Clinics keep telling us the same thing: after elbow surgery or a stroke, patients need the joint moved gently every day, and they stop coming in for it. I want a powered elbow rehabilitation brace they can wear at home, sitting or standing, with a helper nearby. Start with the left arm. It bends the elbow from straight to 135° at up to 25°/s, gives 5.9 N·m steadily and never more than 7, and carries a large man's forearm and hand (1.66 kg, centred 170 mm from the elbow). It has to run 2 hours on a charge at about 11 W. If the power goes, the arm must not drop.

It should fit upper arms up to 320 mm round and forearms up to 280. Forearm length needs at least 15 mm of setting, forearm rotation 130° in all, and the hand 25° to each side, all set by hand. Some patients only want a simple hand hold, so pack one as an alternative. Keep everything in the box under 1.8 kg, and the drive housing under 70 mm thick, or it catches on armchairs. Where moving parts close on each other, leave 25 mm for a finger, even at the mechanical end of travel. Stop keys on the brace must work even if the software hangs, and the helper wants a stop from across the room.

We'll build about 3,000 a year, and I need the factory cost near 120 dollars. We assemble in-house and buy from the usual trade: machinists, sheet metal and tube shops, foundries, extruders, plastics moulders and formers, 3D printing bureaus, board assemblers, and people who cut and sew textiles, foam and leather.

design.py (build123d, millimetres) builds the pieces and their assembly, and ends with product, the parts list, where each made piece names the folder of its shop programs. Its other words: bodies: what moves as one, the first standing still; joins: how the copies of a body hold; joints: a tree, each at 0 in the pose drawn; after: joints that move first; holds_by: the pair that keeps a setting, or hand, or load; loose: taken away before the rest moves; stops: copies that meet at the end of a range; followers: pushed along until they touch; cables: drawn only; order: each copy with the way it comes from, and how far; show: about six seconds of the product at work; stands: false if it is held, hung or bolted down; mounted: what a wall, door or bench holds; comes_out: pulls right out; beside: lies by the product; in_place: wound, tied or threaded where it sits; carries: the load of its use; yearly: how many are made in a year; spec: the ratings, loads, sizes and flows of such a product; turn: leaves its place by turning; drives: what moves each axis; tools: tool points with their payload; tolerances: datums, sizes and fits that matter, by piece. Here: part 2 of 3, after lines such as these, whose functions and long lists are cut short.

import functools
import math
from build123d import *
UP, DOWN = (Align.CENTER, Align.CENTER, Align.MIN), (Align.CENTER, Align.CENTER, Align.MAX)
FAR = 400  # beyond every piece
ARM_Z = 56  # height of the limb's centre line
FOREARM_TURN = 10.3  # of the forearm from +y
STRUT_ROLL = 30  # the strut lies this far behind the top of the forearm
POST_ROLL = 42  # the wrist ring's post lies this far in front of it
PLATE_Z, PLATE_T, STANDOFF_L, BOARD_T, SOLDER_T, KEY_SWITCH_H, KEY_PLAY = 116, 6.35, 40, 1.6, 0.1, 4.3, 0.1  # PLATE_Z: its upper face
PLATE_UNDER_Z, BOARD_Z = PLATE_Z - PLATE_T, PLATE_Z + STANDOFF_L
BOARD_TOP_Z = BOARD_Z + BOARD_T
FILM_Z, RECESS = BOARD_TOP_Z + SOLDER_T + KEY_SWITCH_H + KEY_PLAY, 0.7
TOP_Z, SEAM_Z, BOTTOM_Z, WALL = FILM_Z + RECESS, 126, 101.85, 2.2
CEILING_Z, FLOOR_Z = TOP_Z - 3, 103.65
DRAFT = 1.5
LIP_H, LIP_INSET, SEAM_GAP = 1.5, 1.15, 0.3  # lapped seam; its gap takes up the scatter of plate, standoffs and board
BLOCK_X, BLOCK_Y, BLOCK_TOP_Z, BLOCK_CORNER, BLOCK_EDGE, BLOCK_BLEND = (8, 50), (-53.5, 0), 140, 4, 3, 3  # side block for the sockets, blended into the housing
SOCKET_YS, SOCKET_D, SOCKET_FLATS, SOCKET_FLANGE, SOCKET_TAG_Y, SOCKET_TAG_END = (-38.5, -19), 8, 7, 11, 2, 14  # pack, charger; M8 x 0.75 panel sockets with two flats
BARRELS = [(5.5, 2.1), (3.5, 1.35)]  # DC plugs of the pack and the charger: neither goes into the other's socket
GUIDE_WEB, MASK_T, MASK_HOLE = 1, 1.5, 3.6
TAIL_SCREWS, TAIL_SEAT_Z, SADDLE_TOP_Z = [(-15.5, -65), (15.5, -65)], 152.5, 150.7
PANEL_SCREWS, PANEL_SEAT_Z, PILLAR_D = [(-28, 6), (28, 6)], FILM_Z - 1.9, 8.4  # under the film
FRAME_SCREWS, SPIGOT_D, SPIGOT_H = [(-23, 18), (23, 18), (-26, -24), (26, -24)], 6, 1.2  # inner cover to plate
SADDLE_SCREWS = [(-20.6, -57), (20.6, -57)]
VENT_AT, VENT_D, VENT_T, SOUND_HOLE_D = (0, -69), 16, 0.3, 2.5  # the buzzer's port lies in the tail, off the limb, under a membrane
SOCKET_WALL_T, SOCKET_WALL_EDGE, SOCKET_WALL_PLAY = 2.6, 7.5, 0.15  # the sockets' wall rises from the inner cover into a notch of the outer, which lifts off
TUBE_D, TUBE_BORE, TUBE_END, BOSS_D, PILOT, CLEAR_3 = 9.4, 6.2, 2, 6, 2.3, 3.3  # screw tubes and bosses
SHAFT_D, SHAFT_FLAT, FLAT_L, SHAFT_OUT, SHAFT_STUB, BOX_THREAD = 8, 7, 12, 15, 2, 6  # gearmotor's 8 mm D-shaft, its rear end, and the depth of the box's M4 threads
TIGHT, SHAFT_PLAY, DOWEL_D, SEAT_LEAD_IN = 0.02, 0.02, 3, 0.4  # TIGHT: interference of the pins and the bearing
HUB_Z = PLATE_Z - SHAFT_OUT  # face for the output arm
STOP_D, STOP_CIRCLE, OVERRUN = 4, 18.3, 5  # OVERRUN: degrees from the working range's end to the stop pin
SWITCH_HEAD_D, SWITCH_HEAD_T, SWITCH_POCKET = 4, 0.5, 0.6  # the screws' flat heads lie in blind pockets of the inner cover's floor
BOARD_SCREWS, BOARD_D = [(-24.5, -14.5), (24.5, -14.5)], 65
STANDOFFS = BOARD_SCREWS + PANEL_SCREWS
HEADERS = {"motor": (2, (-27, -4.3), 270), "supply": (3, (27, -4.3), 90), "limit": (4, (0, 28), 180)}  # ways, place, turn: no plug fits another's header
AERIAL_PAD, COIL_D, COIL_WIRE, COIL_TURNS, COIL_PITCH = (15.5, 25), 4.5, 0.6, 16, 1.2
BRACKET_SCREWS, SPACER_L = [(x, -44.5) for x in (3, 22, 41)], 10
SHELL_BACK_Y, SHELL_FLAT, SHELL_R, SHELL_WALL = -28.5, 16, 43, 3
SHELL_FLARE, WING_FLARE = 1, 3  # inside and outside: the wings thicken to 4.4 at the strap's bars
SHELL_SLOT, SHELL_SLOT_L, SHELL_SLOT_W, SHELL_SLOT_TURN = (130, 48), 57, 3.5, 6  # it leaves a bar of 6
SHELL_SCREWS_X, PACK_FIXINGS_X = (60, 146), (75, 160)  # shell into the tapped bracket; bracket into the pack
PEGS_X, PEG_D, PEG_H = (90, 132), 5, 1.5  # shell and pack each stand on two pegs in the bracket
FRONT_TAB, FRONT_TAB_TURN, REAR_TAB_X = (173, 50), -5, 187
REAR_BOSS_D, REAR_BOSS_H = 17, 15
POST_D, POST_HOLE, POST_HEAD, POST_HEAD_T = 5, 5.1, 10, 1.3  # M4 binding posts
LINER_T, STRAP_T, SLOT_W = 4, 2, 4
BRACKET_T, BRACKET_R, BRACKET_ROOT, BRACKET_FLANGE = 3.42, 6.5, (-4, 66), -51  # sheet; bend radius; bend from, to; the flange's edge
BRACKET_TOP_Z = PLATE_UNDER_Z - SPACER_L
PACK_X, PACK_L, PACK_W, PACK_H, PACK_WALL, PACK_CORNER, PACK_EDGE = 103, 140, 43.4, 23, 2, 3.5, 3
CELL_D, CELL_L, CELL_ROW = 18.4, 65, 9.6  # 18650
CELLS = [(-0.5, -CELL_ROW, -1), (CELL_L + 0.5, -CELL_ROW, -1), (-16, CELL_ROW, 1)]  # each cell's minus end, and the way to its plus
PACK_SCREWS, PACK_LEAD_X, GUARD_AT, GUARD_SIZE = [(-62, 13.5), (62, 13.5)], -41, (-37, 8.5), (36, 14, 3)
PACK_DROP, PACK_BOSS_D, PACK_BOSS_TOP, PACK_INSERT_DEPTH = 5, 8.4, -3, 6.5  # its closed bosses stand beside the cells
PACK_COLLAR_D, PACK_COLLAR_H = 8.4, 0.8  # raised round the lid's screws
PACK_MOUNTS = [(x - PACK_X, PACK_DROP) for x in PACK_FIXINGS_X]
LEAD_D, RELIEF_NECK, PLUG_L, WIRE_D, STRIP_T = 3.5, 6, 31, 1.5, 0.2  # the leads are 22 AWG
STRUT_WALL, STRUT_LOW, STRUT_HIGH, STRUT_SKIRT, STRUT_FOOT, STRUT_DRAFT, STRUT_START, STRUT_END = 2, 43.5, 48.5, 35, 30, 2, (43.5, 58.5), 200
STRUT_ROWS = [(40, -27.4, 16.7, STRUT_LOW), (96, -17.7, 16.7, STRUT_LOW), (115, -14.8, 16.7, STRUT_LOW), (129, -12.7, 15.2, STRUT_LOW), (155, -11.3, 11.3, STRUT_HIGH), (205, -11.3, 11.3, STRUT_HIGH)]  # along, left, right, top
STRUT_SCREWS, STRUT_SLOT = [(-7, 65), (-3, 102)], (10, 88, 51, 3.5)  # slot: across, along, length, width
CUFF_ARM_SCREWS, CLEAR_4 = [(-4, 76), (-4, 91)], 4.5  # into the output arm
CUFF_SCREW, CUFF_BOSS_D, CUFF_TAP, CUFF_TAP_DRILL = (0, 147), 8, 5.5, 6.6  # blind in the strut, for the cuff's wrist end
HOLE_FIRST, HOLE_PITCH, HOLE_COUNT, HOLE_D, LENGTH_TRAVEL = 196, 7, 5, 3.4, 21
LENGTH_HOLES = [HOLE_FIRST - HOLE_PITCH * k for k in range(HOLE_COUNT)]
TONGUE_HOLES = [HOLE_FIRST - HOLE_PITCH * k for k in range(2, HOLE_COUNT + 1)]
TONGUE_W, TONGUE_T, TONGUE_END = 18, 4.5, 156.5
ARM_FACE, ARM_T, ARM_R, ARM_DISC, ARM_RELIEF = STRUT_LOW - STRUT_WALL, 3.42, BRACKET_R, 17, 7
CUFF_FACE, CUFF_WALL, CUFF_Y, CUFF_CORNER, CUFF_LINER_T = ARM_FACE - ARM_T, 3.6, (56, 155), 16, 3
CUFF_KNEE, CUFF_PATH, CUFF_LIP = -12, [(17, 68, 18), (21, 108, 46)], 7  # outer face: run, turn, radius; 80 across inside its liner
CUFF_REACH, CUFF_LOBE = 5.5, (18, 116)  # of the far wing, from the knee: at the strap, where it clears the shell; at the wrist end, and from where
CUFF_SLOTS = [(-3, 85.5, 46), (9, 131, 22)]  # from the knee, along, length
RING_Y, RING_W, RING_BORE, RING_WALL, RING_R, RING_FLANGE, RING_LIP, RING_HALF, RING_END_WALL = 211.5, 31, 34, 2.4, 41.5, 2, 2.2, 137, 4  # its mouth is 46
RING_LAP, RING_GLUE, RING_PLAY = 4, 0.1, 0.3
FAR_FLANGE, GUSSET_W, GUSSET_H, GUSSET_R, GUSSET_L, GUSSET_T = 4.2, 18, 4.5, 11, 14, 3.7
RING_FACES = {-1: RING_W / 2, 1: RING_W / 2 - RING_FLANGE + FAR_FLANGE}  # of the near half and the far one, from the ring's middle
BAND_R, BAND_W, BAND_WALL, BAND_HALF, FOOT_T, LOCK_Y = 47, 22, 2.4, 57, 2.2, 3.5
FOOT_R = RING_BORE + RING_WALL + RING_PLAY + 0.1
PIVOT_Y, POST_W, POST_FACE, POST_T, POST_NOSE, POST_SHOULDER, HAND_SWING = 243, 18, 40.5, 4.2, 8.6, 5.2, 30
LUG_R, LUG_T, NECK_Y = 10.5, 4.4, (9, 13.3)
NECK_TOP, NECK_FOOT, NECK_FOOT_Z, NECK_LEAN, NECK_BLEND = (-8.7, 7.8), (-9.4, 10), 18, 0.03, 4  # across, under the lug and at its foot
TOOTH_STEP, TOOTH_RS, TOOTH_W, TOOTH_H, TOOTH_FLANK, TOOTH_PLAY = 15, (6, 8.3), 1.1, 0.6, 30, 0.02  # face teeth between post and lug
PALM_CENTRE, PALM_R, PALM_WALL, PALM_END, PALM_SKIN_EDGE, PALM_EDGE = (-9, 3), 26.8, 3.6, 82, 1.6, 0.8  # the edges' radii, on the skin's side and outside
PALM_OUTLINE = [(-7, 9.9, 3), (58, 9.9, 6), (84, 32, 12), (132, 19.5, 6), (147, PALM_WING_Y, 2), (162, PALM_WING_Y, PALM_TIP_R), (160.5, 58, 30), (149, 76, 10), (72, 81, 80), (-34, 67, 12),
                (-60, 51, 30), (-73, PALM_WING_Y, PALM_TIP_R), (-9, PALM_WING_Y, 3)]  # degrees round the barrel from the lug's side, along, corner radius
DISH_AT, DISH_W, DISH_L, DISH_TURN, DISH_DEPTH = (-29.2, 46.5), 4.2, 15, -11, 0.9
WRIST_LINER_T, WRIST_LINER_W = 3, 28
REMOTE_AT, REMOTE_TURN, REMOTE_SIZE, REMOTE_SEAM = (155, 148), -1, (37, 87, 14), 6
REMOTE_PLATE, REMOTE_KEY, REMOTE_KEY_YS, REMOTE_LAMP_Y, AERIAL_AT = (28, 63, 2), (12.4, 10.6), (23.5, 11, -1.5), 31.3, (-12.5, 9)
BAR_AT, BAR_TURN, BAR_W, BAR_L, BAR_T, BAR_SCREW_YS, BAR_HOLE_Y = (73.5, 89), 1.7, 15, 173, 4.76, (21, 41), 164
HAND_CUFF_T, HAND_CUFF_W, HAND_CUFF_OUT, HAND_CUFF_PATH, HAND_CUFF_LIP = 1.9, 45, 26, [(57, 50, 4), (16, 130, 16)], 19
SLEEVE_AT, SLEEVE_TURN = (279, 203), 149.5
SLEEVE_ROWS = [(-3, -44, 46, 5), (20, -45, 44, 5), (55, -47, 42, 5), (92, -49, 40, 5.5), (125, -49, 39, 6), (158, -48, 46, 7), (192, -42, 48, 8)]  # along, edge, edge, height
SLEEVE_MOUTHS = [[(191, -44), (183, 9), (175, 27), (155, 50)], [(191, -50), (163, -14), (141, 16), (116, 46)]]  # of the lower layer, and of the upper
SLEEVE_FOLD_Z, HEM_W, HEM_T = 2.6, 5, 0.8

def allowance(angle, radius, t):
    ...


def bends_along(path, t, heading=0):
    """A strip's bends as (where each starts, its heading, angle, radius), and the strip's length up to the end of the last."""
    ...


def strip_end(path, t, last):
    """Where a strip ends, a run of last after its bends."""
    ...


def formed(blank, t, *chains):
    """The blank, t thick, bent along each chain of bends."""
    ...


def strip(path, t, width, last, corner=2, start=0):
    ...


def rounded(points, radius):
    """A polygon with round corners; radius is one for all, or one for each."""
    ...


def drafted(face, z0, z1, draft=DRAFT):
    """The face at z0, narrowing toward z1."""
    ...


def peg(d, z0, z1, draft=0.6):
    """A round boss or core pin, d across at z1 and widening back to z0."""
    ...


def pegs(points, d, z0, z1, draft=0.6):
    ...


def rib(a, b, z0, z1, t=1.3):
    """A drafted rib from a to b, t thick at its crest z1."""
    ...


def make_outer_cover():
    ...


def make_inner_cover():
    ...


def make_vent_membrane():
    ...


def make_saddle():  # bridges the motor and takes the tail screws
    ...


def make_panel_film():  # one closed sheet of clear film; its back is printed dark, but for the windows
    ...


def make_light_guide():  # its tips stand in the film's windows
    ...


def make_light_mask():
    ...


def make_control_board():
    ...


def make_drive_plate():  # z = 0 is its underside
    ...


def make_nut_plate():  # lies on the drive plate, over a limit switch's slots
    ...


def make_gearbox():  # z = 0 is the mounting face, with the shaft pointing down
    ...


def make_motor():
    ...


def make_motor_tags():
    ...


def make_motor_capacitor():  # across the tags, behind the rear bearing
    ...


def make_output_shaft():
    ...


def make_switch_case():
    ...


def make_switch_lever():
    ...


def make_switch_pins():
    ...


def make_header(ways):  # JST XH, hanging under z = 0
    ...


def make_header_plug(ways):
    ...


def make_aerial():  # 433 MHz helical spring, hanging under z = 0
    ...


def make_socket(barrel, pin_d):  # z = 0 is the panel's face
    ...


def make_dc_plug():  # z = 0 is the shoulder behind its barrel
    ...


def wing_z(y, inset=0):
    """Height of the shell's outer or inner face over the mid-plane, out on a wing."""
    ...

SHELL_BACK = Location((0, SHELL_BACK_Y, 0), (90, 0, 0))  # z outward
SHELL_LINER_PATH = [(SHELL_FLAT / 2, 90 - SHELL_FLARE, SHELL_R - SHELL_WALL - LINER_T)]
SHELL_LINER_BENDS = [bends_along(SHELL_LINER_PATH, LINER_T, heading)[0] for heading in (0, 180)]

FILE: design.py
def shell_liner_blank():  # y runs along the arm
    arc_end = bends_along(SHELL_LINER_PATH, LINER_T)[1]
    side = [(SHELL_FLAT / 2 - 1, 42), (arc_end + 2, 52), (arc_end + 30, 66), (arc_end + 30, 204), (arc_end + 2, 213), (SHELL_FLAT / 2 - 1, 215)]
    under = [side[0], (28, 45), (arc_end + 1.5, 77), (arc_end + 1.5, 212), side[-1]]  # it follows the cut-back wing, and ends short of its slot
    with BuildSketch() as blank:
        add(rounded([*side, *[(-x, y) for x, y in under[::-1]]], [0, 8, 12, 12, 8, 0, 0, 1, 2, 40, 0]))
        with Locations(*[(0, x) for x in PACK_FIXINGS_X]):
            Circle(7 / 2, mode=Mode.SUBTRACT)  # to reach the pack's screws
    return blank.sketch


def make_shell_liner():
    with BuildPart() as liner:
        add(formed(shell_liner_blank(), LINER_T, *SHELL_LINER_BENDS))
    return liner.part


ARM_STRAP_W, ARM_STRAP_START, ARM_STRAP_TURN, ARM_STRAP_LAST = 45, (-4.8, 21, 31), 52.2, 28  # 338 long, for arms to 360 round; both ends fold back on hook and loop, and the near one is open
ARM_STRAP_PATH = [(19.9, -100.1, 30.4), (45.1, -27.7, 5), (4, -160.6, 2.6), (45.5, 116.2, 28), (38.2, -43, 4), (5, 81, 3), (6.3, -154, 3)]


def arm_strap_blank():
    end, half = bends_along(ARM_STRAP_PATH, STRAP_T)[1] + ARM_STRAP_LAST, ARM_STRAP_W / 2
    return rounded([(0, -half), (end, -half), (end, half), (0, half)], [8, 20, 20, 8])


def make_arm_strap():
    with BuildPart() as strap:
        add(formed(arm_strap_blank(), STRAP_T, bends_along(ARM_STRAP_PATH, STRAP_T)[0]))
    return strap.part


BRACKET_BEND_Y = BRACKET_TOP_Z - ARM_Z - BRACKET_R - BRACKET_T
BRACKET_BENDS = [((sum(BRACKET_ROOT) / 2, BRACKET_BEND_Y), 90, 90, BRACKET_R)]
BRACKET_HOLES = [Location((x, BRACKET_TOP_Z - ARM_Z, SHELL_BACK_Y - y), (-90, 0, 0)) for x, y in BRACKET_SCREWS]  # on the flange's outer face, z outward


def bracket_flat(x, y):
    """Where a point of the flange lies in the bracket's blank."""
    return x, BRACKET_BEND_Y + allowance(90, BRACKET_R, BRACKET_T) + SHELL_BACK_Y - BRACKET_T - BRACKET_R - y


def bracket_blank():
    (x0, x1), tip = BRACKET_ROOT, PACK_FIXINGS_X[1] + 7
    with BuildSketch() as blank:
        add(rounded([(x0, 27), (26, 23), (52, -13), (tip, -7), (tip, 7), (104, 10), (x1, 23.5), bracket_flat(x1, -40.5), bracket_flat(45, BRACKET_FLANGE), bracket_flat(x0, BRACKET_FLANGE)],
                    [3, 25, 16, 6, 6, 60, 14, 2, 10, 5]))
        for points, d in (([(x, 0) for x in PEGS_X], PEG_D + 0.2), ([(x, 0) for x in PACK_FIXINGS_X], 3.6)):
            with Locations(*points):
                Circle(d / 2, mode=Mode.SUBTRACT)
    return blank.sketch


def make_bracket():
    with BuildPart() as bracket:
        add(formed(bracket_blank(), BRACKET_T, BRACKET_BENDS))
        with Locations(*[(x, 0) for x in SHELL_SCREWS_X]):
            Hole(4 / 2)  # M4
        with Locations(*BRACKET_HOLES):
            Hole(CLEAR_4 / 2, BRACKET_T + 1)
    return bracket.part


def pack_outline(inset):
    x, y = PACK_L / 2 - inset, PACK_W / 2 - inset
    return rounded([(-x, -y), (x, -y), (x, y), (-x, y)], PACK_CORNER - inset)


def pack_tub(inset, way):
    """Half of the pack's body, from its seam at z = 0."""
    with BuildPart() as tub:
        add(drafted(pack_outline(inset), 0, way * (PACK_H / 2 - inset), 1))
        fillet([e for e in tub.edges() if abs(e.center().Z) > PACK_H / 2 - inset - 0.1], PACK_EDGE - inset)
    return tub.solid()


def pack_land(inset, z0, z1):
    return Solid.extrude(Pos(0, 0, z0) * pack_outline(inset), (0, 0, z1 - z0))


def pack_lead_hole():
    return Pos(PACK_LEAD_X, PACK_W / 2 + 1) * Rot(90, 0, 0) * Solid.make_cylinder(RELIEF_NECK / 2, 5)


def pack_base_openings():  # for M3 inserts
    return pegs(PACK_MOUNTS, 3.9, -PACK_H / 2, PACK_INSERT_DEPTH - PACK_H / 2, 0.5)


def make_pack_base():
    floor, single = PACK_WALL - PACK_H / 2, CELLS[-1][0]
    with BuildPart() as base:
        add(pack_tub(0, -1))
        add(pack_land(1.05, 0, LIP_H))
        add([pack_tub(PACK_WALL, -1), pack_land(PACK_WALL, 0, 2 * LIP_H)], mode=Mode.SUBTRACT)
        add(pegs(PACK_SCREWS, BOSS_D - 0.4, floor, 0))
        add(pegs(PACK_MOUNTS, PACK_BOSS_D, floor, PACK_BOSS_TOP, 1.5))
        add(pegs([(x - PACK_X, PACK_DROP) for x in PEGS_X], PEG_D - 0.2, -PACK_H / 2, -PACK_H / 2 - PEG_H, 4))
        add(rib((GUARD_AT[0] - 13, 3), (GUARD_AT[0] - 13, 14), floor, PACK_BOSS_TOP))  # carries the protection board
        add([rib((x, 11.5), (x, PACK_W / 2 - 1.5), floor, -1) for x in (single - 1.4, single + CELL_L + 1.4)])  # end stops of the single cell
        add(pegs(PACK_SCREWS, PILOT - 0.1, 0, floor + 0.5) + pack_base_openings() + [pack_lead_hole()], mode=Mode.SUBTRACT)
        with Locations((PACK_LEAD_X, PACK_W / 2)):
            Box(RELIEF_NECK + 0.4, 6, 5, align=UP, mode=Mode.SUBTRACT)
    return base.part


def pack_lid_openings():
    return pegs(PACK_SCREWS, TUBE_BORE, PACK_H / 2 + PACK_COLLAR_H, TUBE_END) + pegs(PACK_SCREWS, CLEAR_3, TUBE_END, 0)


def make_pack_lid():
    with BuildPart() as lid:
        add(pack_tub(0, 1))
        add([pack_tub(PACK_WALL, 1), pack_land(0.95, -1, LIP_H + 0.2)], mode=Mode.SUBTRACT)
        add(pegs(PACK_SCREWS, TUBE_D, PACK_H / 2 - PACK_WALL, 0))
        add(pegs(PACK_SCREWS, PACK_COLLAR_D, PACK_H / 2, PACK_H / 2 + PACK_COLLAR_H, 30))
        add(pack_lid_openings() + [pack_lead_hole()], mode=Mode.SUBTRACT)
    return lid.part


def make_cell():
    with BuildPart() as cell:
        Cylinder(CELL_D / 2, CELL_L - 1.2, align=UP)
        chamfer(cell.edges().filter_by(GeomType.CIRCLE), 0.45)
        Cylinder(3.3, CELL_L, align=UP)
    return cell.part


def make_cell_guard():  # protection board
    length, width, height = GUARD_SIZE
    with BuildPart() as guard:
        Box(length, width, 1.2, align=UP)
        with GridLocations(9, 0, 3, 1):
            Box(5, 6, height, align=UP)
    return guard.part


def make_lead_relief():  # moulded on the lead; z = 0 is the pack's outer face
    with BuildPart() as relief:
        with BuildSketch(Plane.XZ):
            Polygon((LEAD_D / 2, -PACK_WALL - 1.6), (4.5, -PACK_WALL - 1.6), (4.5, -PACK_WALL - 0.1), (RELIEF_NECK / 2, -PACK_WALL - 0.1), (RELIEF_NECK / 2, 0), (4.5, 0), (4.5, 1.2), (2.8, 3), (LEAD_D / 2, 3), align=None)
        revolve(axis=Axis.Z)
    return relief.part


# ---------------------------------------------------------------- shoulder harness
TAB_T, TAB_W, TAB_NOSE, TAB_BAR, WEBBING_W, PAD_T, SLING_T, SLING_W = 3, 35, 9, 4.5, 25, 5, 3, 48
FRONT_TAB_PATH, FRONT_TAB_LAST = [(24, -30, 10)], 16
REAR_TAB_PATH, REAR_TAB_LAST = [(39.5, -102, 9, 35)], 18
# Each webbing goes round its tab's bar, and its tail lies on it for 1.5 widths, box-stitched; the front one laps as far on the pad
WEBBING_LAP, HOOK_R = 38, 2
FRONT_WEBBING_PATH, FRONT_WEBBING_LAST = [(WEBBING_LAP + 4, 62, 2), (6.6, -180, HOOK_R), (4, -62, 5), (86.9, 92.3, 4, -3)], WEBBING_LAP
REAR_WEBBING_PATH, REAR_WEBBING_LAST = [(18, -79, 10.1, -27), (16, -180, HOOK_R), (3.2, -52, 2), (2, 52, 2), (6.8, 79, 8, 27), (23.2, -61.5, 8, -44)], 18
REAR_TAIL_CORNER = 12
SLING_PATH, SLING_LAST, SLING_CORNER = [(22, -66, 8), (28, -127, 14, 25), (44, -52.8, 6, -53.9)], 40, 8
PAD_OUTLINE = [(210, 64), (211, -45), (235, -80), (274, -80), (291, -60), (345, -58), (345, -10), (280, -12), (267, 0), (266, 64)]
# The chest strap, 1 m long, goes from the pad's tail under the other arm, and its hook end closes on the shoulder strap; it lies folded
CHEST_STRAP_W, CHEST_STRAP_T, CHEST_STRAP_START = 38, 1.5, (315, -34)
CHEST_STRAP_PATH, CHEST_STRAP_LAST = [(56, -180, 1.7, -45), (330, -180, 1.5), (295, 180, 1.5)], 295


def tab_blank(path, last):
    half, length = TAB_W / 2, bends_along(path, TAB_T)[1] + last
    with BuildSketch() as blank:
        add(rounded([(-TAB_NOSE, -7), (13, -half), (length, -half), (length, half), (13, half), (-TAB_NOSE, 7)], [9, 30, 7, 7, 30, 9]))
        Circle(POST_HOLE / 2, mode=Mode.SUBTRACT)
        with Locations((length - TAB_BAR - 1.75, 0)):
            RectangleRounded(3.5, WEBBING_W + 1, 1, mode=Mode.SUBTRACT)
    return blank.sketch


def tab(path, last):
    with BuildPart() as piece:
        add(formed(tab_blank(path, last), TAB_T, bends_along(path, TAB_T)[0]))
    return piece.part


def make_front_tab():
    return tab(FRONT_TAB_PATH, FRONT_TAB_LAST)


def make_rear_tab():
    return tab(REAR_TAB_PATH, REAR_TAB_LAST)


def band(path, t, width, last, corner=2):
    with BuildPart() as piece:
        add(formed(strip(path, t, width, last, corner), t, bends_along(path, t)[0]))
    return piece.part


def make_front_webbing():
    return band(FRONT_WEBBING_PATH, STRAP_T, WEBBING_W, FRONT_WEBBING_LAST)


def rear_webbing_blank():
    end, half = bends_along(REAR_WEBBING_PATH, STRAP_T)[1] + REAR_WEBBING_LAST, WEBBING_W / 2
    return rounded([(0, -half), (end, -half), (end, half), (0, half)], [REAR_TAIL_CORNER, 2, 2, REAR_TAIL_CORNER])


def make_rear_webbing():
    with BuildPart() as webbing:
        add(formed(rear_webbing_blank(), STRAP_T, bends_along(REAR_WEBBING_PATH, STRAP_T)[0]))
    return webbing.part


def make_shoulder_strap():
    return band(SLING_PATH, SLING_T, SLING_W, SLING_LAST, SLING_CORNER)


def make_chest_strap():
    return band(CHEST_STRAP_PATH, CHEST_STRAP_T, CHEST_STRAP_W, CHEST_STRAP_LAST)


def pad_blank():
    return rounded(PAD_OUTLINE, [10, 60, 35, 30, 25, 20, 20, 28, 12, 10])


def make_shoulder_pad():
    with BuildPart() as pad:
        extrude(pad_blank(), PAD_T, dir=(0, 0, 1))
    return pad.part


# ---------------------------------------------------------------- forearm
def strut_section(y, left, right, top, inset):
    lean = math.tan(math.radians(STRUT_DRAFT)) * (top - inset - STRUT_FOOT)
    left, right, top = left + inset, right - inset, top - inset
    return Plane.XZ.offset(-y) * rounded([(left - lean, STRUT_FOOT), (right + lean, STRUT_FOOT), (right, top), (left, top)], [0, 0, *[0.8 if inset else 1.5] * 2]).outer_wire()


def strut_body():
    with BuildPart() as body:
        add(Solid.make_loft([strut_section(*row, 0) for row in STRUT_ROWS], ruled=True))
        add(drafted(Face(Wire.make_polygon([(-40, STRUT_START[0]), (30, STRUT_START[1]), (30, STRUT_END + 0.6), (-40, STRUT_END + 0.6)])), STRUT_FOOT, STRUT_HIGH + 1, STRUT_DRAFT), mode=Mode.INTERSECT)
    return body.solid()


def strut_channel():
    """All under the strut: its channel is open at both ends."""
    with BuildPart() as channel:
        add(Solid.make_loft([strut_section(*row, STRUT_WALL) for row in STRUT_ROWS], ruled=True))
        Box(2 * FAR, 2 * FAR, STRUT_SKIRT, align=UP)
        Box(FAR, FAR, CUFF_FACE + 0.3, align=(Align.MAX, Align.MIN, Align.MIN))  # the left wall stands over the cuff
        with BuildSketch(Plane.YZ):
            Polygon((182, STRUT_SKIRT - 5), (FAR, STRUT_SKIRT - 5), (FAR, RING_R), (RING_Y - RING_W / 2 - 1.5, RING_R), align=None)  # both walls rise over the ring
        extrude(amount=50, both=True)
        x, y = CUFF_SCREW  # boss and rib, on which the cuff lies
        add([*pegs([CUFF_SCREW], CUFF_BOSS_D, STRUT_HIGH, CUFF_FACE, 3), drafted(Pos(x - 5.5, y) * Face.make_rect(11, 3), STRUT_HIGH, CUFF_FACE, 3)], mode=Mode.SUBTRACT)
        fillet([e for e in channel.edges(Select.NEW) if e.center().Z > CUFF_FACE + 1], 0.6)
        add(pegs([CUFF_SCREW], 2.6, CUFF_FACE, CUFF_FACE + CUFF_TAP_DRILL, 2))  # cored for the tap drill
    return channel.solid()


def make_strut_casting():
    with BuildSketch() as slot:
        with Locations(STRUT_SLOT[:2]):
            SlotOverall(*STRUT_SLOT[2:], rotation=90)
    with BuildPart() as strut:
        add(strut_body())
        add(strut_channel(), mode=Mode.SUBTRACT)
        add(pegs(STRUT_SCREWS, CLEAR_4, STRUT_LOW, ARM_FACE, STRUT_DRAFT), mode=Mode.SUBTRACT)
        add(pegs([(0, y) for y in LENGTH_HOLES], HOLE_D, STRUT_HIGH, STRUT_HIGH - STRUT_WALL, STRUT_DRAFT), mode=Mode.SUBTRACT)
        add(drafted(slot.face(), STRUT_LOW, ARM_FACE, STRUT_DRAFT), mode=Mode.SUBTRACT)
    return strut.part


def make_strut():
    with BuildPart() as strut:
        add(make_strut_casting())
        with Locations((*CUFF_SCREW, CUFF_FACE)):
            Cylinder(4 / 2, CUFF_TAP, align=UP, mode=Mode.SUBTRACT)  # M4
            Cylinder(3.3 / 2, CUFF_TAP_DRILL, align=UP, mode=Mode.SUBTRACT)
        with Locations((*CUFF_SCREW, CUFF_FACE + CUFF_TAP_DRILL)):
            Cone(3.3 / 2, 0, 1, align=UP, mode=Mode.SUBTRACT)
    return strut.part


CUFF_FLARE = (180 - sum(turn for _, turn, _ in CUFF_PATH)) / 2
CUFF_FRAME = Pos(CUFF_KNEE, 0, CUFF_FACE) * Rot(0, CUFF_FLARE, 0)  # the cuff opens along its own +x


def cuff_trough(inset, lip=60):
    """The solid that the cuff wraps, in the cuff's own coordinates."""
    with BuildPart() as trough:
        with BuildSketch(Plane.XZ):
            with BuildLine():
                edge = first = Line((CUFF_KNEE + CUFF_PATH[0][0] + lip, CUFF_FACE - inset), (CUFF_KNEE, CUFF_FACE - inset))
                for k, (run, turn, radius) in enumerate(CUFF_PATH):
                    edge = Line(edge @ 1, edge @ 1 + (edge % 1) * run) if k else edge
                    edge = JernArc(edge @ 1, edge % 1, radius - inset, turn)
                last = Line(edge @ 1, edge @ 1 + (edge % 1) * (CUFF_LIP + lip))
                Line(last @ 1, first @ 0)
            make_face()
        extrude(amount=-FAR)
    return CUFF_FRAME.inverse() * trough.solid()


def cuff_holes():
    """Outlines of the holes in the near wing, and of the slots in the far one."""
    with BuildSketch() as near:
        with Locations(*[(x - CUFF_KNEE, y) for x, y in STRUT_SCREWS]):
            Circle(CLEAR_4 / 2 + 0.5)  # for the tips of the strut's screws
        with Locations(*[(x - CUFF_KNEE, y) for x, y in (*CUFF_ARM_SCREWS, CUFF_SCREW)]):
            Circle(CLEAR_4 / 2)
    with BuildSketch() as far:
        for x, y, length in CUFF_SLOTS:
            with Locations((x, y)):
                SlotOverall(length, SLOT_W, rotation=90)
    return near.sketch, far.sketch


def make_cuff():
    (y0, y1), near_reach, (lobe, lobe_y) = CUFF_Y, CUFF_PATH[0][0], CUFF_LOBE

    def edges(x):
        draft = (near_reach - x) * math.tan(math.radians(DRAFT))
        return (x, y0 - draft), (x, y1 + draft)

    with BuildPart() as outline:
        back = edges(-40)
        extrude(Pos(0, 0, -30) * rounded([back[0], *edges(near_reach), back[1]], [0, 4, 4, 0]), 50, dir=(0, 0, 1))
        far_wing = [back[0], edges(CUFF_REACH)[0], (CUFF_REACH, lobe_y - 12), (lobe, lobe_y), edges(lobe)[1], back[1]]
        extrude(Pos(0, 0, -30) * rounded(far_wing, [0, 8, 12, 12, CUFF_CORNER, 0]), 80, dir=(0, 0, -1))
    with BuildPart() as cuff:
        add(cuff_trough(0))
        add(cuff_trough(CUFF_WALL), mode=Mode.SUBTRACT)
        add(outline.part, mode=Mode.INTERSECT)
        near, far = cuff_holes()
        extrude(near, 10, both=True, mode=Mode.SUBTRACT)
        extrude(Pos(0, 0, -60) * far, -60, mode=Mode.SUBTRACT)
    return cuff.part


CUFF_LINER_PATH = [(run - short, turn - less, radius - CUFF_WALL - CUFF_LINER_T) for (run, turn, radius), short, less in zip(CUFF_PATH, (1, 0), (0, 44))] + [(7, 26, 25)]  # it is stepped back short of the strap's slot


def cuff_liner_blank():
    bends, length = bends_along(CUFF_LINER_PATH, CUFF_LINER_T)
    (y0, y1), inset, step, end = CUFF_Y, 4, bends[-1][0][0] - 3.5, length + 9
    return rounded([(0, y0), (step, y0), (step, CUFF_LOBE[1]), (end, CUFF_LOBE[1]), (end, y1 - inset), (end - 13, y1 + 21), (end - 48, y1 - inset), (0, y1 - inset)], [4, 3, 3, 3, 3, 8, 40, 4])


def make_cuff_liner():
    with BuildPart() as liner:
        add(formed(cuff_liner_blank(), CUFF_LINER_T, bends_along(CUFF_LINER_PATH, CUFF_LINER_T)[0]))
    return liner.part


FOREARM_STRAP_W, FOREARM_STRAP_START, FOREARM_STRAP_TURN, FOREARM_STRAP_LAST = 41, (38.8, 85.5, 25.8), -142.4, 20  # 378 long, for forearms to 320 round; sewn to itself for 1.5 widths behind the strut's bar, its far end folds back on hook and loop
FOREARM_STRAP_PATH = [(20, 104.9, 15.9), (12.5, 37.6, 2), (12.3, -217.6, 4.7), (27.6, -104.9, 18), (70.5, 186.6, 4.3), (72.8, 97.4, 20.4)]


def make_forearm_strap():
    return band(FOREARM_STRAP_PATH, STRAP_T, FOREARM_STRAP_W, FOREARM_STRAP_LAST)


def swept(section, half):
    """A section (outward, along) turned about y through half to each side of +z."""
    face = Face(Wire.make_polygon([(0, y, r) for r, y in section]))
    return Solid.revolve(Rot(0, -half, 0) * face, 2 * half, Axis.Y) if half < 180 else Solid.revolve(Rot(0, 180, 0) * face, 360, Axis.Y)


BAND_CHANNEL = [(FOOT_R, BAND_WALL - BAND_W / 2), (BAND_R - BAND_WALL, BAND_WALL - BAND_W / 2 + 0.4), (BAND_R - BAND_WALL, BAND_W / 2 - BAND_WALL - 0.4), (FOOT_R, BAND_W / 2 - BAND_WALL)]
TONGUE_TOP = STRUT_HIGH - STRUT_WALL


def tongue_outline():
    return Pos(0, (TONGUE_END - RING_Y - BAND_W / 2 + 1.5) / 2) * Face.make_rect(TONGUE_W, RING_Y - TONGUE_END - BAND_W / 2 + 1.5)

def make_wrist_guide():  # y = 0 is the middle of the band
    foot, half = RING_W / 2 - RING_FLANGE - RING_PLAY, BAND_W / 2
    side = [(FOOT_R, foot), (FOOT_R + FOOT_T, foot - 0.2), (FOOT_R + FOOT_T, half), (BAND_R - 0.6, half - 0.4), (BAND_R, half - 1)]
    with BuildPart() as guide:
        add(swept([*side, *[(r, -y) for r, y in side[::-1]], *BAND_CHANNEL], BAND_HALF))
        with Locations((0, -half, 0)):
            Box(TONGUE_W + 1, 5, FOOT_R + FOOT_T + 0.5, align=(Align.CENTER, Align.MAX, Align.MIN), mode=Mode.SUBTRACT)  # no foot under the tongue
        add(drafted(tongue_outline(), TONGUE_TOP - TONGUE_T, TONGUE_TOP, 2))
        add(drafted(Pos(0, 0.5 - half) * Face.make_rect(TONGUE_W, 1.1), TONGUE_TOP - TONGUE_T, FOOT_R + 1, 0.8))  # root of the tongue
        add(pegs([(0, LOCK_Y)], 7, BAND_R - 1, FOOT_R, 1))  # boss of the lock screw
        add(pegs([(0, y - RING_Y) for y in TONGUE_HOLES], 4, TONGUE_TOP - TONGUE_T, TONGUE_TOP, 0.1), mode=Mode.SUBTRACT)  # for M3 inserts
        add(pegs([(0, LOCK_Y)], 4, FOOT_R, FOOT_R + 4.2, 0.1) + pegs([(0, LOCK_Y)], 3.5, BAND_R, FOOT_R + 4.2), mode=Mode.SUBTRACT)
    return guide.part


RING_SLOPE = 0.2  # draft over the half's depth


def ring_wedge(half):
    """What lies beyond half degrees to each side of +z, with draft toward the middle of the ring."""
    def wedge(y):
        apex = 0.015 * (RING_W / 2 - y) / math.sin(math.radians(half))
        x, z = 2 * RING_R * math.sin(math.radians(half)), 2 * RING_R * math.cos(math.radians(half))
        return Wire.make_polygon([(0, y, apex), (x, y, z + apex), (-x, y, z + apex)])
    return Solid.make_loft([wedge(-RING_LAP - 1), wedge(RING_W)], ruled=True)


def ring_half(lap):
    """Half of the wrist ring, from its middle to +y. lap: the tongue (1) or rebate (-1) by which it is bonded to the other half."""
    half, back, under = RING_FACES[lap], RING_BORE + RING_WALL, RING_W / 2 - RING_FLANGE
    lip = under - RING_LIP
    step = RING_BORE + (RING_WALL - RING_GLUE * lap) / 2 - 0.02
    depth = -RING_LAP if lap > 0 else RING_LAP + RING_GLUE
    joint = [(RING_BORE, depth), (step - 0.05, depth), (step, 0)]
    section = [*joint, (back - RING_SLOPE / 2, 0), (back + RING_SLOPE / 2, under), (RING_R - RING_LIP, under), (RING_R - RING_LIP + 0.1, lip), (RING_R - 0.06, lip), (RING_R, half - 0.6), (RING_R - 0.6, half), (RING_BORE + RING_SLOPE, half)]
    with BuildPart() as ends:  # close the channel: the guide stops on them
        add(swept([(back - 1, 0), (RING_R - 0.45, 0), (RING_R - 0.2, lip), (RING_R - 1, under + 0.5), (back - 1, under + 0.5)], 180))
        add(Rot(0, 180, 0) * ring_channel(), mode=Mode.SUBTRACT)
    with BuildPart() as ring:
        add(swept(section, 180))
        add(ends.part)
        add(ring_wedge(RING_HALF), mode=Mode.SUBTRACT)
    return ring.part


def ring_channel():
    def fan(y):
        half, apex = math.radians(180 - RING_HALF + RING_END_WALL), 0.02 * y
        x, z = 2 * RING_R * math.sin(half), 2 * RING_R * math.cos(half)
        return Wire.make_polygon([(0, y, -apex), (x, y, z - apex), (x + RING_R, y, -2 * RING_R), (-x - RING_R, y, -2 * RING_R), (-x, y, z - apex)])
    return Solid.make_loft([fan(-1), fan(RING_W)], ruled=True)


def make_ring_near():
    with BuildPart() as ring:
        add(ring_half(-1))
    return ring.part


def face_teeth(play):
    """The teeth on the post, or with play their grooves in the lug; they stand on z = 0."""
    (r0, r1), height = TOOTH_RS, TOOTH_H + 4 * play
    with BuildPart() as tooth:
        with BuildSketch(Plane.YZ.offset(r0 - 8 * play)):
            Trapezoid(TOOTH_W + 2 * play, height, 90 - TOOTH_FLANK, align=(Align.CENTER, Align.MIN))
        extrude(amount=r1 - r0 + 16 * play)
    return [Rot(0, 0, turn) * tooth.solid() for turn in range(0, 360, TOOTH_STEP)]


def post_gussets():
    """They carry the barrel's wall on, up both edges of the post."""
    face, half, bore = RING_FACES[1], POST_W / 2, RING_BORE + RING_SLOPE + 0.1
    root, tip = face - 0.6, face + GUSSET_L
    side = [(half + GUSSET_W, root), (half + 0.1, face + GUSSET_H), (half - 0.1, tip)]
    with BuildPart() as gussets:
        add(swept([(bore, root), (bore, face), (bore + GUSSET_T - 0.4, tip), (bore + GUSSET_T - 0.2, tip), (bore + GUSSET_T, root)], 60))
        extrude(rounded([*side, *[(-x, y) for x, y in side[::-1]]], [0, GUSSET_R, 0, 0, GUSSET_R, 0]), POST_FACE, dir=(0, 0, 1), mode=Mode.INTERSECT)
        with BuildSketch(Plane.XZ.offset(-root)):  # cored between them
            with Locations((0, POST_FACE - POST_T + 0.5)):
                Trapezoid(POST_W + 3, 5.5, 48, align=(Align.CENTER, Align.MAX))
        extrude(amount=-GUSSET_L - 1, taper=-1, mode=Mode.SUBTRACT)
    return gussets.part


def make_ring_far():
    root, pivot, half = RING_FACES[1] - 0.6, PIVOT_Y - RING_Y, POST_W / 2
    with BuildPart() as post:
        with BuildSketch(Plane.XY.offset(POST_FACE)):
            Polygon((-half - 0.3, root), (half + 0.3, root), (half, pivot + POST_SHOULDER), (-half, pivot + POST_SHOULDER), align=None)  # its shoulders stop the hand support
            with Locations((0, pivot)):
                Circle(POST_NOSE)
        extrude(amount=-2 * POST_T)
        with Locations(Pos(0, pivot, POST_FACE - POST_T) * Rot(0.6, 0, 0)):
            Box(FAR, FAR, 20, align=DOWN, mode=Mode.SUBTRACT)
        add(post_gussets())
        with Locations((0, pivot, POST_FACE)):
            add(face_teeth(0))
            Hole(4 / 2, FAR)  # for an M3 insert, flush on the wrist's side
    with BuildPart() as ring:
        add(ring_half(1))
        add(post.part)
    return ring.part


WRIST_LINER_ARC = 2 * RING_HALF - 11  # out to both ends
WRIST_LINER_PATH, WRIST_LINER_END = [(3, WRIST_LINER_ARC, RING_BORE - WRIST_LINER_T + 0.1)], 3


def make_wrist_liner():
    return band(WRIST_LINER_PATH, WRIST_LINER_T, WRIST_LINER_W, WRIST_LINER_END)


LUG_Z = POST_FACE
PALM = Location((PALM_CENTRE[0], 0, PALM_CENTRE[1]), (-90, 0, 135))  # z runs along the barrel, x through its opening


def palm_bore(more=0):
    return PALM * peg(2 * (PALM_R - PALM_WALL + more), PALM_END + 40, NECK_Y[0] - 2)


def wrapped(edge, r):
    """An edge of the unrolled outline, laid round the barrel's axis at radius r."""
    (x, z), points = PALM_CENTRE, [edge @ (k / 8) for k in range(9)]
    return Edge.make_spline([(x + r * math.sin(p.X / PALM_R), p.Y, z + r * math.cos(p.X / PALM_R)) for p in points], parameters=list(range(9)))


def palm_barrel():
    """Its whole rim is cut square to the wall, and rounded."""
    outline = rounded([(math.radians(turn) * PALM_R, y) for turn, y, _ in PALM_OUTLINE], [corner for *_, corner in PALM_OUTLINE])
    rim = Shell([Face.make_surface_from_curves(wrapped(edge, PALM_R + 1), wrapped(edge, PALM_R - PALM_WALL - 1)) for edge in outline.edges()])
    with BuildPart() as tube:
        with Locations(PALM * Pos(0, 0, NECK_Y[0] - 1)):
            Cylinder(PALM_R, PALM_END, align=UP)
        add(palm_bore(), mode=Mode.SUBTRACT)
    with BuildPart() as barrel:
        add(max(tube.solid().split(rim, keep=Keep.ALL), key=lambda part: part.bounding_box().min.Y))
        for kind, radius in ((GeomType.CONE, PALM_SKIN_EDGE), (GeomType.CYLINDER, PALM_EDGE)):
            fillet(barrel.faces().filter_by(kind).edges(), radius)
    return barrel.solid()


def neck_section(across, z):
    (x0, x1), (y0, y1) = across, (y + NECK_LEAN * (LUG_Z - z) for y in NECK_Y)
    return Pos(0, 0, z) * rounded([(x0, y0), (x1, y0), (x1, y1), (x0, y1)], [0, 0, 1.5, 1.5])


def finger_dish():
    with BuildPart() as dish:
        with BuildSketch(Plane.XY.offset(PALM_CENTRE[1])):
            with Locations(DISH_AT):
                Ellipse(DISH_W / 2, DISH_L / 2, rotation=DISH_TURN)
        extrude(amount=PALM_R)
        with Locations(PALM):
            Cylinder(PALM_R - DISH_DEPTH, PALM_END, align=UP, mode=Mode.SUBTRACT)
    return dish.solid()


def make_hand_support():  # y = 0 is the hinge
    with BuildPart() as neck:
        loft([neck_section(NECK_TOP, LUG_Z), neck_section(NECK_FOOT, NECK_FOOT_Z)])
        with Locations(PALM):
            Cylinder(PALM_R - PALM_EDGE - 0.4, PALM_END, align=UP, mode=Mode.SUBTRACT)
    with BuildPart() as blend:  # from the neck's back into the barrel
        with BuildSketch(PALM * Rot(90, 0, 0)):
            back, r = NECK_Y[1] + 0.2, PALM_R - 0.1
            Polygon((r - 0.5, back - 1), (r + NECK_BLEND, back - 1), (r + NECK_BLEND, back), (r, back + NECK_BLEND), (r - 0.5, back + NECK_BLEND), align=None)
            with Locations((r + NECK_BLEND, back + NECK_BLEND)):
                Circle(NECK_BLEND, mode=Mode.SUBTRACT)
        revolve(axis=Axis(PALM))
        add(drafted(Face.make_rect(NECK_FOOT[1] - NECK_FOOT[0] - 4, FAR), NECK_FOOT_Z, LUG_Z, 3), mode=Mode.INTERSECT)
    with BuildPart() as lug:
        with BuildSketch(Plane.XY.offset(LUG_Z)) as plan:
            Circle(LUG_R)
            Polygon((NECK_TOP[0], 0), (NECK_TOP[1], 0), (NECK_TOP[1], NECK_Y[1]), (NECK_TOP[0], NECK_Y[1]), align=None)
            fillet(plan.vertices().group_by(Axis.Y)[-1], 1.5)
            fillet(plan.vertices().filter_by_position(Axis.Y, 1, NECK_Y[0]), 3)
        extrude(amount=LUG_T, taper=3)
        fillet(lug.edges().group_by(Axis.Z)[-1], 1)
    with BuildPart() as support:
        add([palm_barrel(), neck.part, blend.part, lug.part])
        add(finger_dish(), mode=Mode.SUBTRACT)
        with Locations((0, 0, LUG_Z)):
            add(face_teeth(TOOTH_PLAY), mode=Mode.SUBTRACT)
            Cylinder(3.2 / 2, LUG_T, align=UP, mode=Mode.SUBTRACT)
    return support.part


# ---------------------------------------------------------------- loose things
def bar_blank():
    return rounded([(-BAR_W / 2, 0), (BAR_W / 2, 0), (BAR_W / 2, BAR_L), (-BAR_W / 2, BAR_L)], [7, 7, 1, 1])


BAR_TAPS = [*[((0, y), 4) for y in BAR_SCREW_YS], *[((0, BAR_HOLE_Y - 2 * HOLE_PITCH * k), 3) for k in (0, 1)]]  # the M3 pair meets the strut's holes


def make_flat_bar():
    with BuildPart() as bar:
        extrude(bar_blank(), BAR_T, dir=(0, 0, 1))
        for at, d in BAR_TAPS:
            with Locations(at):
                Hole(d / 2)
    return bar.part


def hand_cuff_blank():
    length = bends_along(HAND_CUFF_PATH, HAND_CUFF_T)[1] + HAND_CUFF_LIP
    with BuildSketch() as blank:
        add(strip(HAND_CUFF_PATH, HAND_CUFF_T, HAND_CUFF_W, HAND_CUFF_LIP, 7))
        with Locations((7, 0), (length - 7, 0)):
            SlotOverall(HAND_CUFF_W - 9, SLOT_W, rotation=90, mode=Mode.SUBTRACT)
        with Locations((HAND_CUFF_OUT, 0)):
            with GridLocations(0, BAR_SCREW_YS[1] - BAR_SCREW_YS[0], 1, 2):
                Circle(4.5 / 2, mode=Mode.SUBTRACT)
    return blank.sketch


def make_hand_cuff():
    with BuildPart() as cuff:
        add(formed(hand_cuff_blank(), HAND_CUFF_T, bends_along(HAND_CUFF_PATH, HAND_CUFF_T)[0]))
    return cuff.part


def remote_buttons(gap):
    with BuildSketch() as buttons:
        with Locations(*[(0, y) for y in REMOTE_KEY_YS]):
            RectangleRounded(REMOTE_KEY[0] + gap, REMOTE_KEY[1] + gap, 4.6)
        with Locations((0, REMOTE_LAMP_Y)):
            SlotOverall(5.4 + gap, 2.4 + gap)
    return buttons.sketch


def remote_plate(gap):
    with BuildSketch() as plate:
        with Locations((0, REMOTE_PLATE[2])):
            width, length = REMOTE_PLATE[0] + gap, REMOTE_PLATE[1] + gap
            add(rounded([(-width / 2, -length / 2), (width / 2, -length / 2), (width / 2, length / 2), (-width / 2, length / 2)], [1, 1, 5, 5]))
    return plate.sketch


def remote_half(z0, z1):
    with BuildPart() as half:
        with BuildSketch(Plane.XY.offset(z0)):
            RectangleRounded(*REMOTE_SIZE[:2], 9)
        extrude(amount=z1 - z0)
        fillet(half.faces().sort_by(Axis.Z)[-(z1 > z0)].edges(), 3.5)
        chamfer(half.faces().sort_by(Axis.Z)[-(z1 < z0)].edges(), 0.3)
    return half.part


def make_remote_back():
    with BuildPart() as back:
        add(remote_half(REMOTE_SEAM, 0))
    return back.part


def make_remote_front():
    with BuildPart() as front:
        add(remote_half(REMOTE_SEAM, REMOTE_SIZE[2]))
        with Locations((0, 0, REMOTE_SIZE[2])):
            add(extrude(remote_plate(0.4), 1.5, dir=(0, 0, -1), mode=Mode.PRIVATE), mode=Mode.SUBTRACT)
        with Locations(Location((AERIAL_AT[0], 30, AERIAL_AT[1]), (-90, 0, 0))):
            Cylinder(2, 20, align=UP, mode=Mode.SUBTRACT)
    return front.part


def make_remote_plate():
    with BuildPart() as plate:
        extrude(remote_plate(0), 1, dir=(0, 0, 1))
        extrude(remote_buttons(0.3), 1, mode=Mode.SUBTRACT)
    return plate.part


def make_remote_keys():
    with BuildPart() as keys:
        extrude(remote_buttons(0), 1.8)
        fillet(keys.edges().group_by(Axis.Z)[-1], 0.5)
    return keys.part


def make_remote_aerial():
    with BuildPart() as aerial:
        with BuildSketch(Plane.XZ):
            Polygon((0, 0), (2, 0), (2, 14.5), (1.5, 15), (1.5, 57), (2.1, 57.5), (2.1, 60), (1.4, 61), (0, 61), align=None)
        revolve(axis=Axis.Z)
    return aerial.part


def sleeve_body(inset, rows):
    def ring(x, y0, y1, height):
        y, half, rise = (y0 + y1) / 2, (y1 - y0) / 2 - inset, height / 2 - inset
        turns = [2 * math.pi * k / 20 for k in range(20)]
        return Wire([Edge.make_spline([(x, y + half * math.cos(a), height / 2 + rise * math.copysign(abs(math.sin(a)) ** 0.6, math.sin(a))) for a in turns], periodic=True, parameters=list(range(21)))])
    return Solid.make_loft([ring(*row) for row in rows])


def make_sleeve():
    (x0, *first), (x1, *last) = SLEEVE_ROWS[0], SLEEVE_ROWS[-1]
    mouths = list(zip(SLEEVE_MOUTHS, (-1, SLEEVE_FOLD_Z)))
    with BuildPart() as knit:
        add(sleeve_body(0, SLEEVE_ROWS))
        add(sleeve_body(1.5, [(x0 - 1, *first), *SLEEVE_ROWS[1:-1], (x1 + 1, *last)]), mode=Mode.SUBTRACT)
        for mouth, z in mouths:
            with BuildSketch(Plane.XY.offset(z)):
                with BuildLine():
                    Spline(*mouth)
                    Polyline(mouth[-1], (x1 + 5, 60), (x1 + 5, -60), mouth[0])
                make_face()
            extrude(amount=20, dir=(0, 0, 1), mode=Mode.SUBTRACT)
    with BuildPart() as sleeve:
        add(knit.part)
        for edge, z in (*mouths, ([(x0, -60), (x0, 60)], SLEEVE_FOLD_Z)):  # each open edge is hemmed
            with BuildSketch(Plane.XY.offset(z + HEM_T), mode=Mode.PRIVATE) as hem:
                with BuildLine():
                    Spline(*edge)
                trace(line_width=2 * HEM_W)
            add(Pos(-0.1, 0, HEM_T) * knit.part & extrude(hem.sketch, 20, dir=(0, 0, 1), mode=Mode.PRIVATE))
    return sleeve.part


# ---------------------------------------------------------------- standard parts
def screw(d, length, head, point, key, depth):
    """head: its outline from the shank outward; key: a hexagon socket's width, or None for a cross recess."""
    top = head[-1][1]
    with BuildPart() as part:
        with BuildSketch(Plane.XZ):
            Polygon((0, -length), (point[0] / 2, -length), (d / 2, point[1] - length), *head, (0, top), align=None)
        revolve(axis=Axis.Z)
        with BuildSketch(Plane.XY.offset(top)):
            if key:
                RegularPolygon(key / 2, 6, major_radius=False)
            else:
                Rectangle(d, 0.22 * d)
                Rectangle(0.22 * d, d)
        extrude(amount=-depth, mode=Mode.SUBTRACT)
    return part.part


def button_screw(d, length):  # ISO 7380
    r, h = 0.95 * d, 0.55 * d
    return screw(d, length, [(d / 2, 0), (r, 0), (r, 0.15 * h), (0.91 * r, 0.4 * h), (0.7 * r, 0.74 * h), (0.41 * r, h)], (0.77 * d, 0.12 * d), {3: 2, 4: 2.5}[d], 0.33 * d)


def countersunk_screw(d, length):  # ISO 10642
    return screw(d, length, [(d / 2, -0.62 * d), (1.12 * d, 0)], (0.8 * d, 0.1 * d), {3: 2, 4: 2.5}[d], 0.37 * d)


def wafer_screw(length):  # M4, with a wide flat head like a binding post's
    return screw(4, length, [(2, 0), (POST_HEAD / 2, 0), (POST_HEAD / 2, 0.5), (POST_HEAD / 2 - 0.8, POST_HEAD_T)], (3.1, 0.5), 2.5, 2)


def flat_head_screw(length):  # M2, ultra-low head
    r = SWITCH_HEAD_D / 2
    return screw(2, length, [(1, 0), (r, 0), (r, SWITCH_HEAD_T - 0.2), (r - 0.2, SWITCH_HEAD_T)], (1.5, 0.24), 1.3, 1)


def pan_screw(d, length, r, h, point):  # ISO 7045 and its tapping kin
    return screw(d, length, [(d / 2, 0), (r, 0), (r, 0.5 * h), (0.87 * r, 0.8 * h), (0.62 * r, h)], point, None, 0.6 * h)


def ring(bore, d, h):
    with BuildPart() as part:
        Cylinder(d / 2, h, align=UP)
        Hole(bore / 2)
    return part.part


def pin(d, length, edge):
    with BuildPart() as part:
        Cylinder(d / 2, length, align=UP)
        chamfer(part.edges().filter_by(GeomType.CIRCLE), edge)
    return part.part


def hexagon(across, h, bore):
    with BuildPart() as part:
        with BuildSketch():
            RegularPolygon(across / 2, 6, major_radius=False)
        extrude(amount=h)
        Hole(bore / 2)
    return part.part


def make_standoff():  # M3 stud below, M3 thread above
    with BuildPart() as standoff:
        with BuildSketch():
            RegularPolygon(5.5 / 2, 6, major_radius=False)
        extrude(amount=STANDOFF_L)
        Cylinder(3 / 2, 6, align=DOWN)
        with Locations((0, 0, STANDOFF_L)):
            Hole(3 / 2, 6)
    return standoff.part


def make_insert():  # heat-set, M3 x 4
    with BuildPart() as insert:
        Cylinder(4 / 2, 4, align=DOWN)
        Hole(3 / 2)
    return insert.part


def binding_post(length):  # z = 0 is under its head, the barrel points up
    with BuildPart() as post:
        Cylinder(POST_HEAD / 2, POST_HEAD_T, align=DOWN)
        fillet(post.edges().sort_by(Axis.Z)[0], 1)
        Cylinder(POST_D / 2, length, align=UP)
        Cylinder(4 / 2, length, align=UP, mode=Mode.SUBTRACT)
    return post.part


def make_tab_screw():
    with BuildPart() as part:
        Cylinder(4.4, 1.6, align=UP)
        fillet(part.edges().sort_by(Axis.Z)[-1], 1)
        Cylinder(4 / 2, 5, align=DOWN)
        with Locations((0, 0, 1.6)):
            Box(10, 1, 1.6, mode=Mode.SUBTRACT)
    return part.part


def make_lock_screw():  # z = 0 is its nylon tip
    with BuildPart() as part:
        with Locations((0, 0, 0.75)):
            Cylinder(3 / 2, 7.25, align=UP)
        Cylinder(0.75, 1, align=UP)
        with BuildSketch(Plane.XY.offset(8)):
            RegularPolygon(1.5 / 2, 6, major_radius=False)
        extrude(amount=-1.8, mode=Mode.SUBTRACT)
    return part.part


# ---------------------------------------------------------------- places
FLIP = Rot(180, 0, 0)
HUB = Pos(0, 0, HUB_Z) * Rot(0, 0, FOREARM_TURN)
FOREARM = Pos(0, 0, ARM_Z) * Rot(0, 0, FOREARM_TURN)
STRUT = FOREARM * Rot(0, -STRUT_ROLL, 0)
GUIDE = STRUT * Pos(0, RING_Y)
RING = FOREARM * Rot(0, POST_ROLL, 0) * Pos(0, RING_Y)
HAND = RING * Pos(0, PIVOT_Y - RING_Y)
BACK = Pos(0, 0, ARM_Z) * SHELL_BACK
PACK = BACK * Pos(PACK_X, -PACK_DROP, BRACKET_T + PACK_H / 2)
SOCKETS = [Location((BLOCK_X[1], y, SEAM_Z), (0, 90, 0)) for y in SOCKET_YS]
HEADER_PLACES = {name: Pos(*centre, BOARD_Z) * Rot(0, 0, turn) for name, (_, centre, turn) in HEADERS.items()}
FRONT = Location((*FRONT_TAB, ARM_Z + wing_z(FRONT_TAB[1])), (WING_FLARE, 0, FRONT_TAB_TURN))
FRONT_POST = Location((*FRONT_TAB, ARM_Z + wing_z(FRONT_TAB[1], SHELL_WALL)), (SHELL_FLARE, 0, FRONT_TAB_TURN))
REAR = BACK * Pos(REAR_TAB_X, 0, REAR_BOSS_H) * Rot(0, 0, 90)
TAB_POSTS = [(FRONT_POST, wing_z(FRONT_TAB[1]) - wing_z(FRONT_TAB[1], SHELL_WALL) - 0.1), (REAR * Pos(0, 0, -SHELL_WALL), SHELL_WALL)]  # place, and the wall under the tab
HOOK_UNDER, HOOK_OVER = (Pos(0.5 - TAB_BAR, 0, TAB_T / 2) * Rot(flip, 180, 0) * Pos(0, 0, HOOK_R) for flip in (0, 180))  # where a webbing's tail meets the bar, from its tab's end
FRONT_WEBBING = FRONT * strip_end(FRONT_TAB_PATH, TAB_T, FRONT_TAB_LAST) * HOOK_UNDER * strip_end(FRONT_WEBBING_PATH[:1], STRAP_T, FRONT_WEBBING_PATH[1][0]).inverse()
REAR_WEBBING = REAR * strip_end(REAR_TAB_PATH, TAB_T, REAR_TAB_LAST) * HOOK_OVER * strip_end(REAR_WEBBING_PATH[:1], STRAP_T, REAR_WEBBING_PATH[1][0]).inverse()
SLING = REAR_WEBBING * strip_end(REAR_WEBBING_PATH, STRAP_T, REAR_WEBBING_LAST) * Pos(-15, 0, STRAP_T + SLING_T - 0.2) * FLIP * Rot(0, 0, 40) * Pos(0, -11)
CHEST_STRAP = Pos(*CHEST_STRAP_START, PAD_T)
ARM_STRAP = Pos(*SHELL_SLOT, ARM_Z) * Rot(0, 0, SHELL_SLOT_TURN) * Pos(ARM_STRAP_START) * Rot(0, 0, 90) * Rot(0, ARM_STRAP_TURN, 0) * Pos(0, 0, -STRAP_T / 2)
FOREARM_STRAP = STRUT * Pos(FOREARM_STRAP_START) * Rot(0, FOREARM_STRAP_TURN, 0) * Pos(0, 0, -STRAP_T / 2) * strip_end(FOREARM_STRAP_PATH[:1], STRAP_T, 0).inverse()
WRIST_LINER = RING * Rot(0, WRIST_LINER_ARC / 2, 0) * Pos(WRIST_LINER_PATH[0][0], 0, RING_BORE + 0.1) * Rot(0, 180, 0)
REMOTE = Pos(*REMOTE_AT) * Rot(0, 0, REMOTE_TURN)
SLEEVE = Pos(*SLEEVE_AT) * Rot(0, 0, SLEEVE_TURN)
BAR = Pos(*BAR_AT) * Rot(0, 0, BAR_TURN)


def at(place, x=0, y=0, z=0):
    return [round(v, 3) for v in (place * Pos(x, y, z)).position]


def way(place, x=0, y=0, z=0):
    return [round(v, 5) for v in (place * Pos(x, y, z)).position - place.position]


if __name__ == "__main__":
    m3x6, m3x8, m4x6, m4x8, m4x12, m4x20 = (button_screw(d, length) for d, length in ((3, 6), (3, 8), (4, 6), (4, 8), (4, 12), (4, 20)))
    switch_screw, arm_screw, frame_screw = flat_head_screw(16), countersunk_screw(3, 6), pan_screw(3, 8, 2.8, 2.4, (2.3, 0.36))
    case_screw, tail_screw = pan_screw(2.9, 9.5, 2.75, 2.4, (0.6, 2.3)), pan_screw(2.2, 6.5, 2.1, 1.8, (0.4, 1.8))
    stop_pin, dowel, standoff, spacer, socket_nut = pin(STOP_D, 10, 0.4), pin(DOWEL_D, 8, 0.3), make_standoff(), ring(4.3, 8, SPACER_L), hexagon(10, 2, SOCKET_D)
    switch_case, switch_lever, switch_pins, nut_plate = make_switch_case(), make_switch_lever(), make_switch_pins(), make_nut_plate()
    cell, insert, tab_post, tab_screw = make_cell(), make_insert(), binding_post(5), make_tab_screw()
    washer, wafer6 = ring(4.3, 9, 0.8), wafer_screw(6)
    assembly = Compound(children=[
        Location() * make_inner_cover(),  # Inner cover-1
        Pos(*VENT_AT, FLOOR_Z) * make_vent_membrane(),  # Vent membrane-1
        Location() * make_outer_cover(),  # Outer cover-1
        Pos(0, 0, FILM_Z) * make_panel_film(),  # Panel film-1
        Pos(0, 0, CEILING_Z - GUIDE_WEB) * make_light_guide(),  # Light guide-1
        Pos(0, 0, BOARD_TOP_Z) * make_light_mask(),  # Light mask-1
        Pos(0, 0, BOARD_Z) * make_control_board(),  # Control board-1
        HEADER_PLACES["motor"] * make_header(2),  # Motor header-1
        HEADER_PLACES["motor"] * make_header_plug(2),  # Motor plug-1
        HEADER_PLACES["supply"] * make_header(3),  # Supply header-1
        HEADER_PLACES["supply"] * make_header_plug(3),  # Supply plug-1
        HEADER_PLACES["limit"] * make_header(4),  # Limit header-1
        HEADER_PLACES["limit"] * make_header_plug(4),  # Limit plug-1
        Pos(*AERIAL_PAD, BOARD_Z) * Rot(0, 0, 240) * make_aerial(),  # Spring aerial-1
        *[Pos(x, y, PLATE_Z) * standoff for x, y in STANDOFFS],  # Standoff
        *[Pos(x, y, BOARD_TOP_Z) * m3x6 for x, y in BOARD_SCREWS],  # Board screw
        *[Pos(x, y, PANEL_SEAT_Z) * m3x8 for x, y in PANEL_SCREWS],  # Panel screw
        *[Pos(x, y, PLATE_UNDER_Z - TUBE_END) * FLIP * frame_screw for x, y in FRAME_SCREWS],  # Frame screw
        *[Pos(x, y, SEAM_Z - TUBE_END) * FLIP * case_screw for x, y in SADDLE_SCREWS],  # Case screw
        *[Pos(x, y, TAIL_SEAT_Z) * tail_screw for x, y in TAIL_SCREWS],  # Tail screw
        Location() * make_saddle(),  # Motor saddle-1
        SOCKETS[0] * make_socket(*BARRELS[0]),  # DC socket-1
        SOCKETS[1] * make_socket(*BARRELS[1]),  # Charge socket-1
        *[place * Pos(0, 0, -SOCKET_WALL_T - 2.03) * socket_nut for place in SOCKETS],  # Socket nut
        SOCKETS[0] * Pos(0, 0, 1.5) * make_dc_plug(),  # DC plug-1
        Pos(0, 0, PLATE_UNDER_Z) * make_drive_plate(),  # Drive plate-1
        Pos(0, 0, PLATE_Z) * make_gearbox(),  # Gearbox-1
        Pos(0, 0, PLATE_Z) * make_motor(),  # Motor-1
        Pos(0, 0, PLATE_Z) * make_motor_tags(),  # Motor tags-1
        Pos(0, 0, PLATE_Z) * make_motor_capacitor(),  # Motor capacitor-1
        HUB * Pos(0, 0, SHAFT_OUT) * make_output_shaft(),  # Output shaft-1
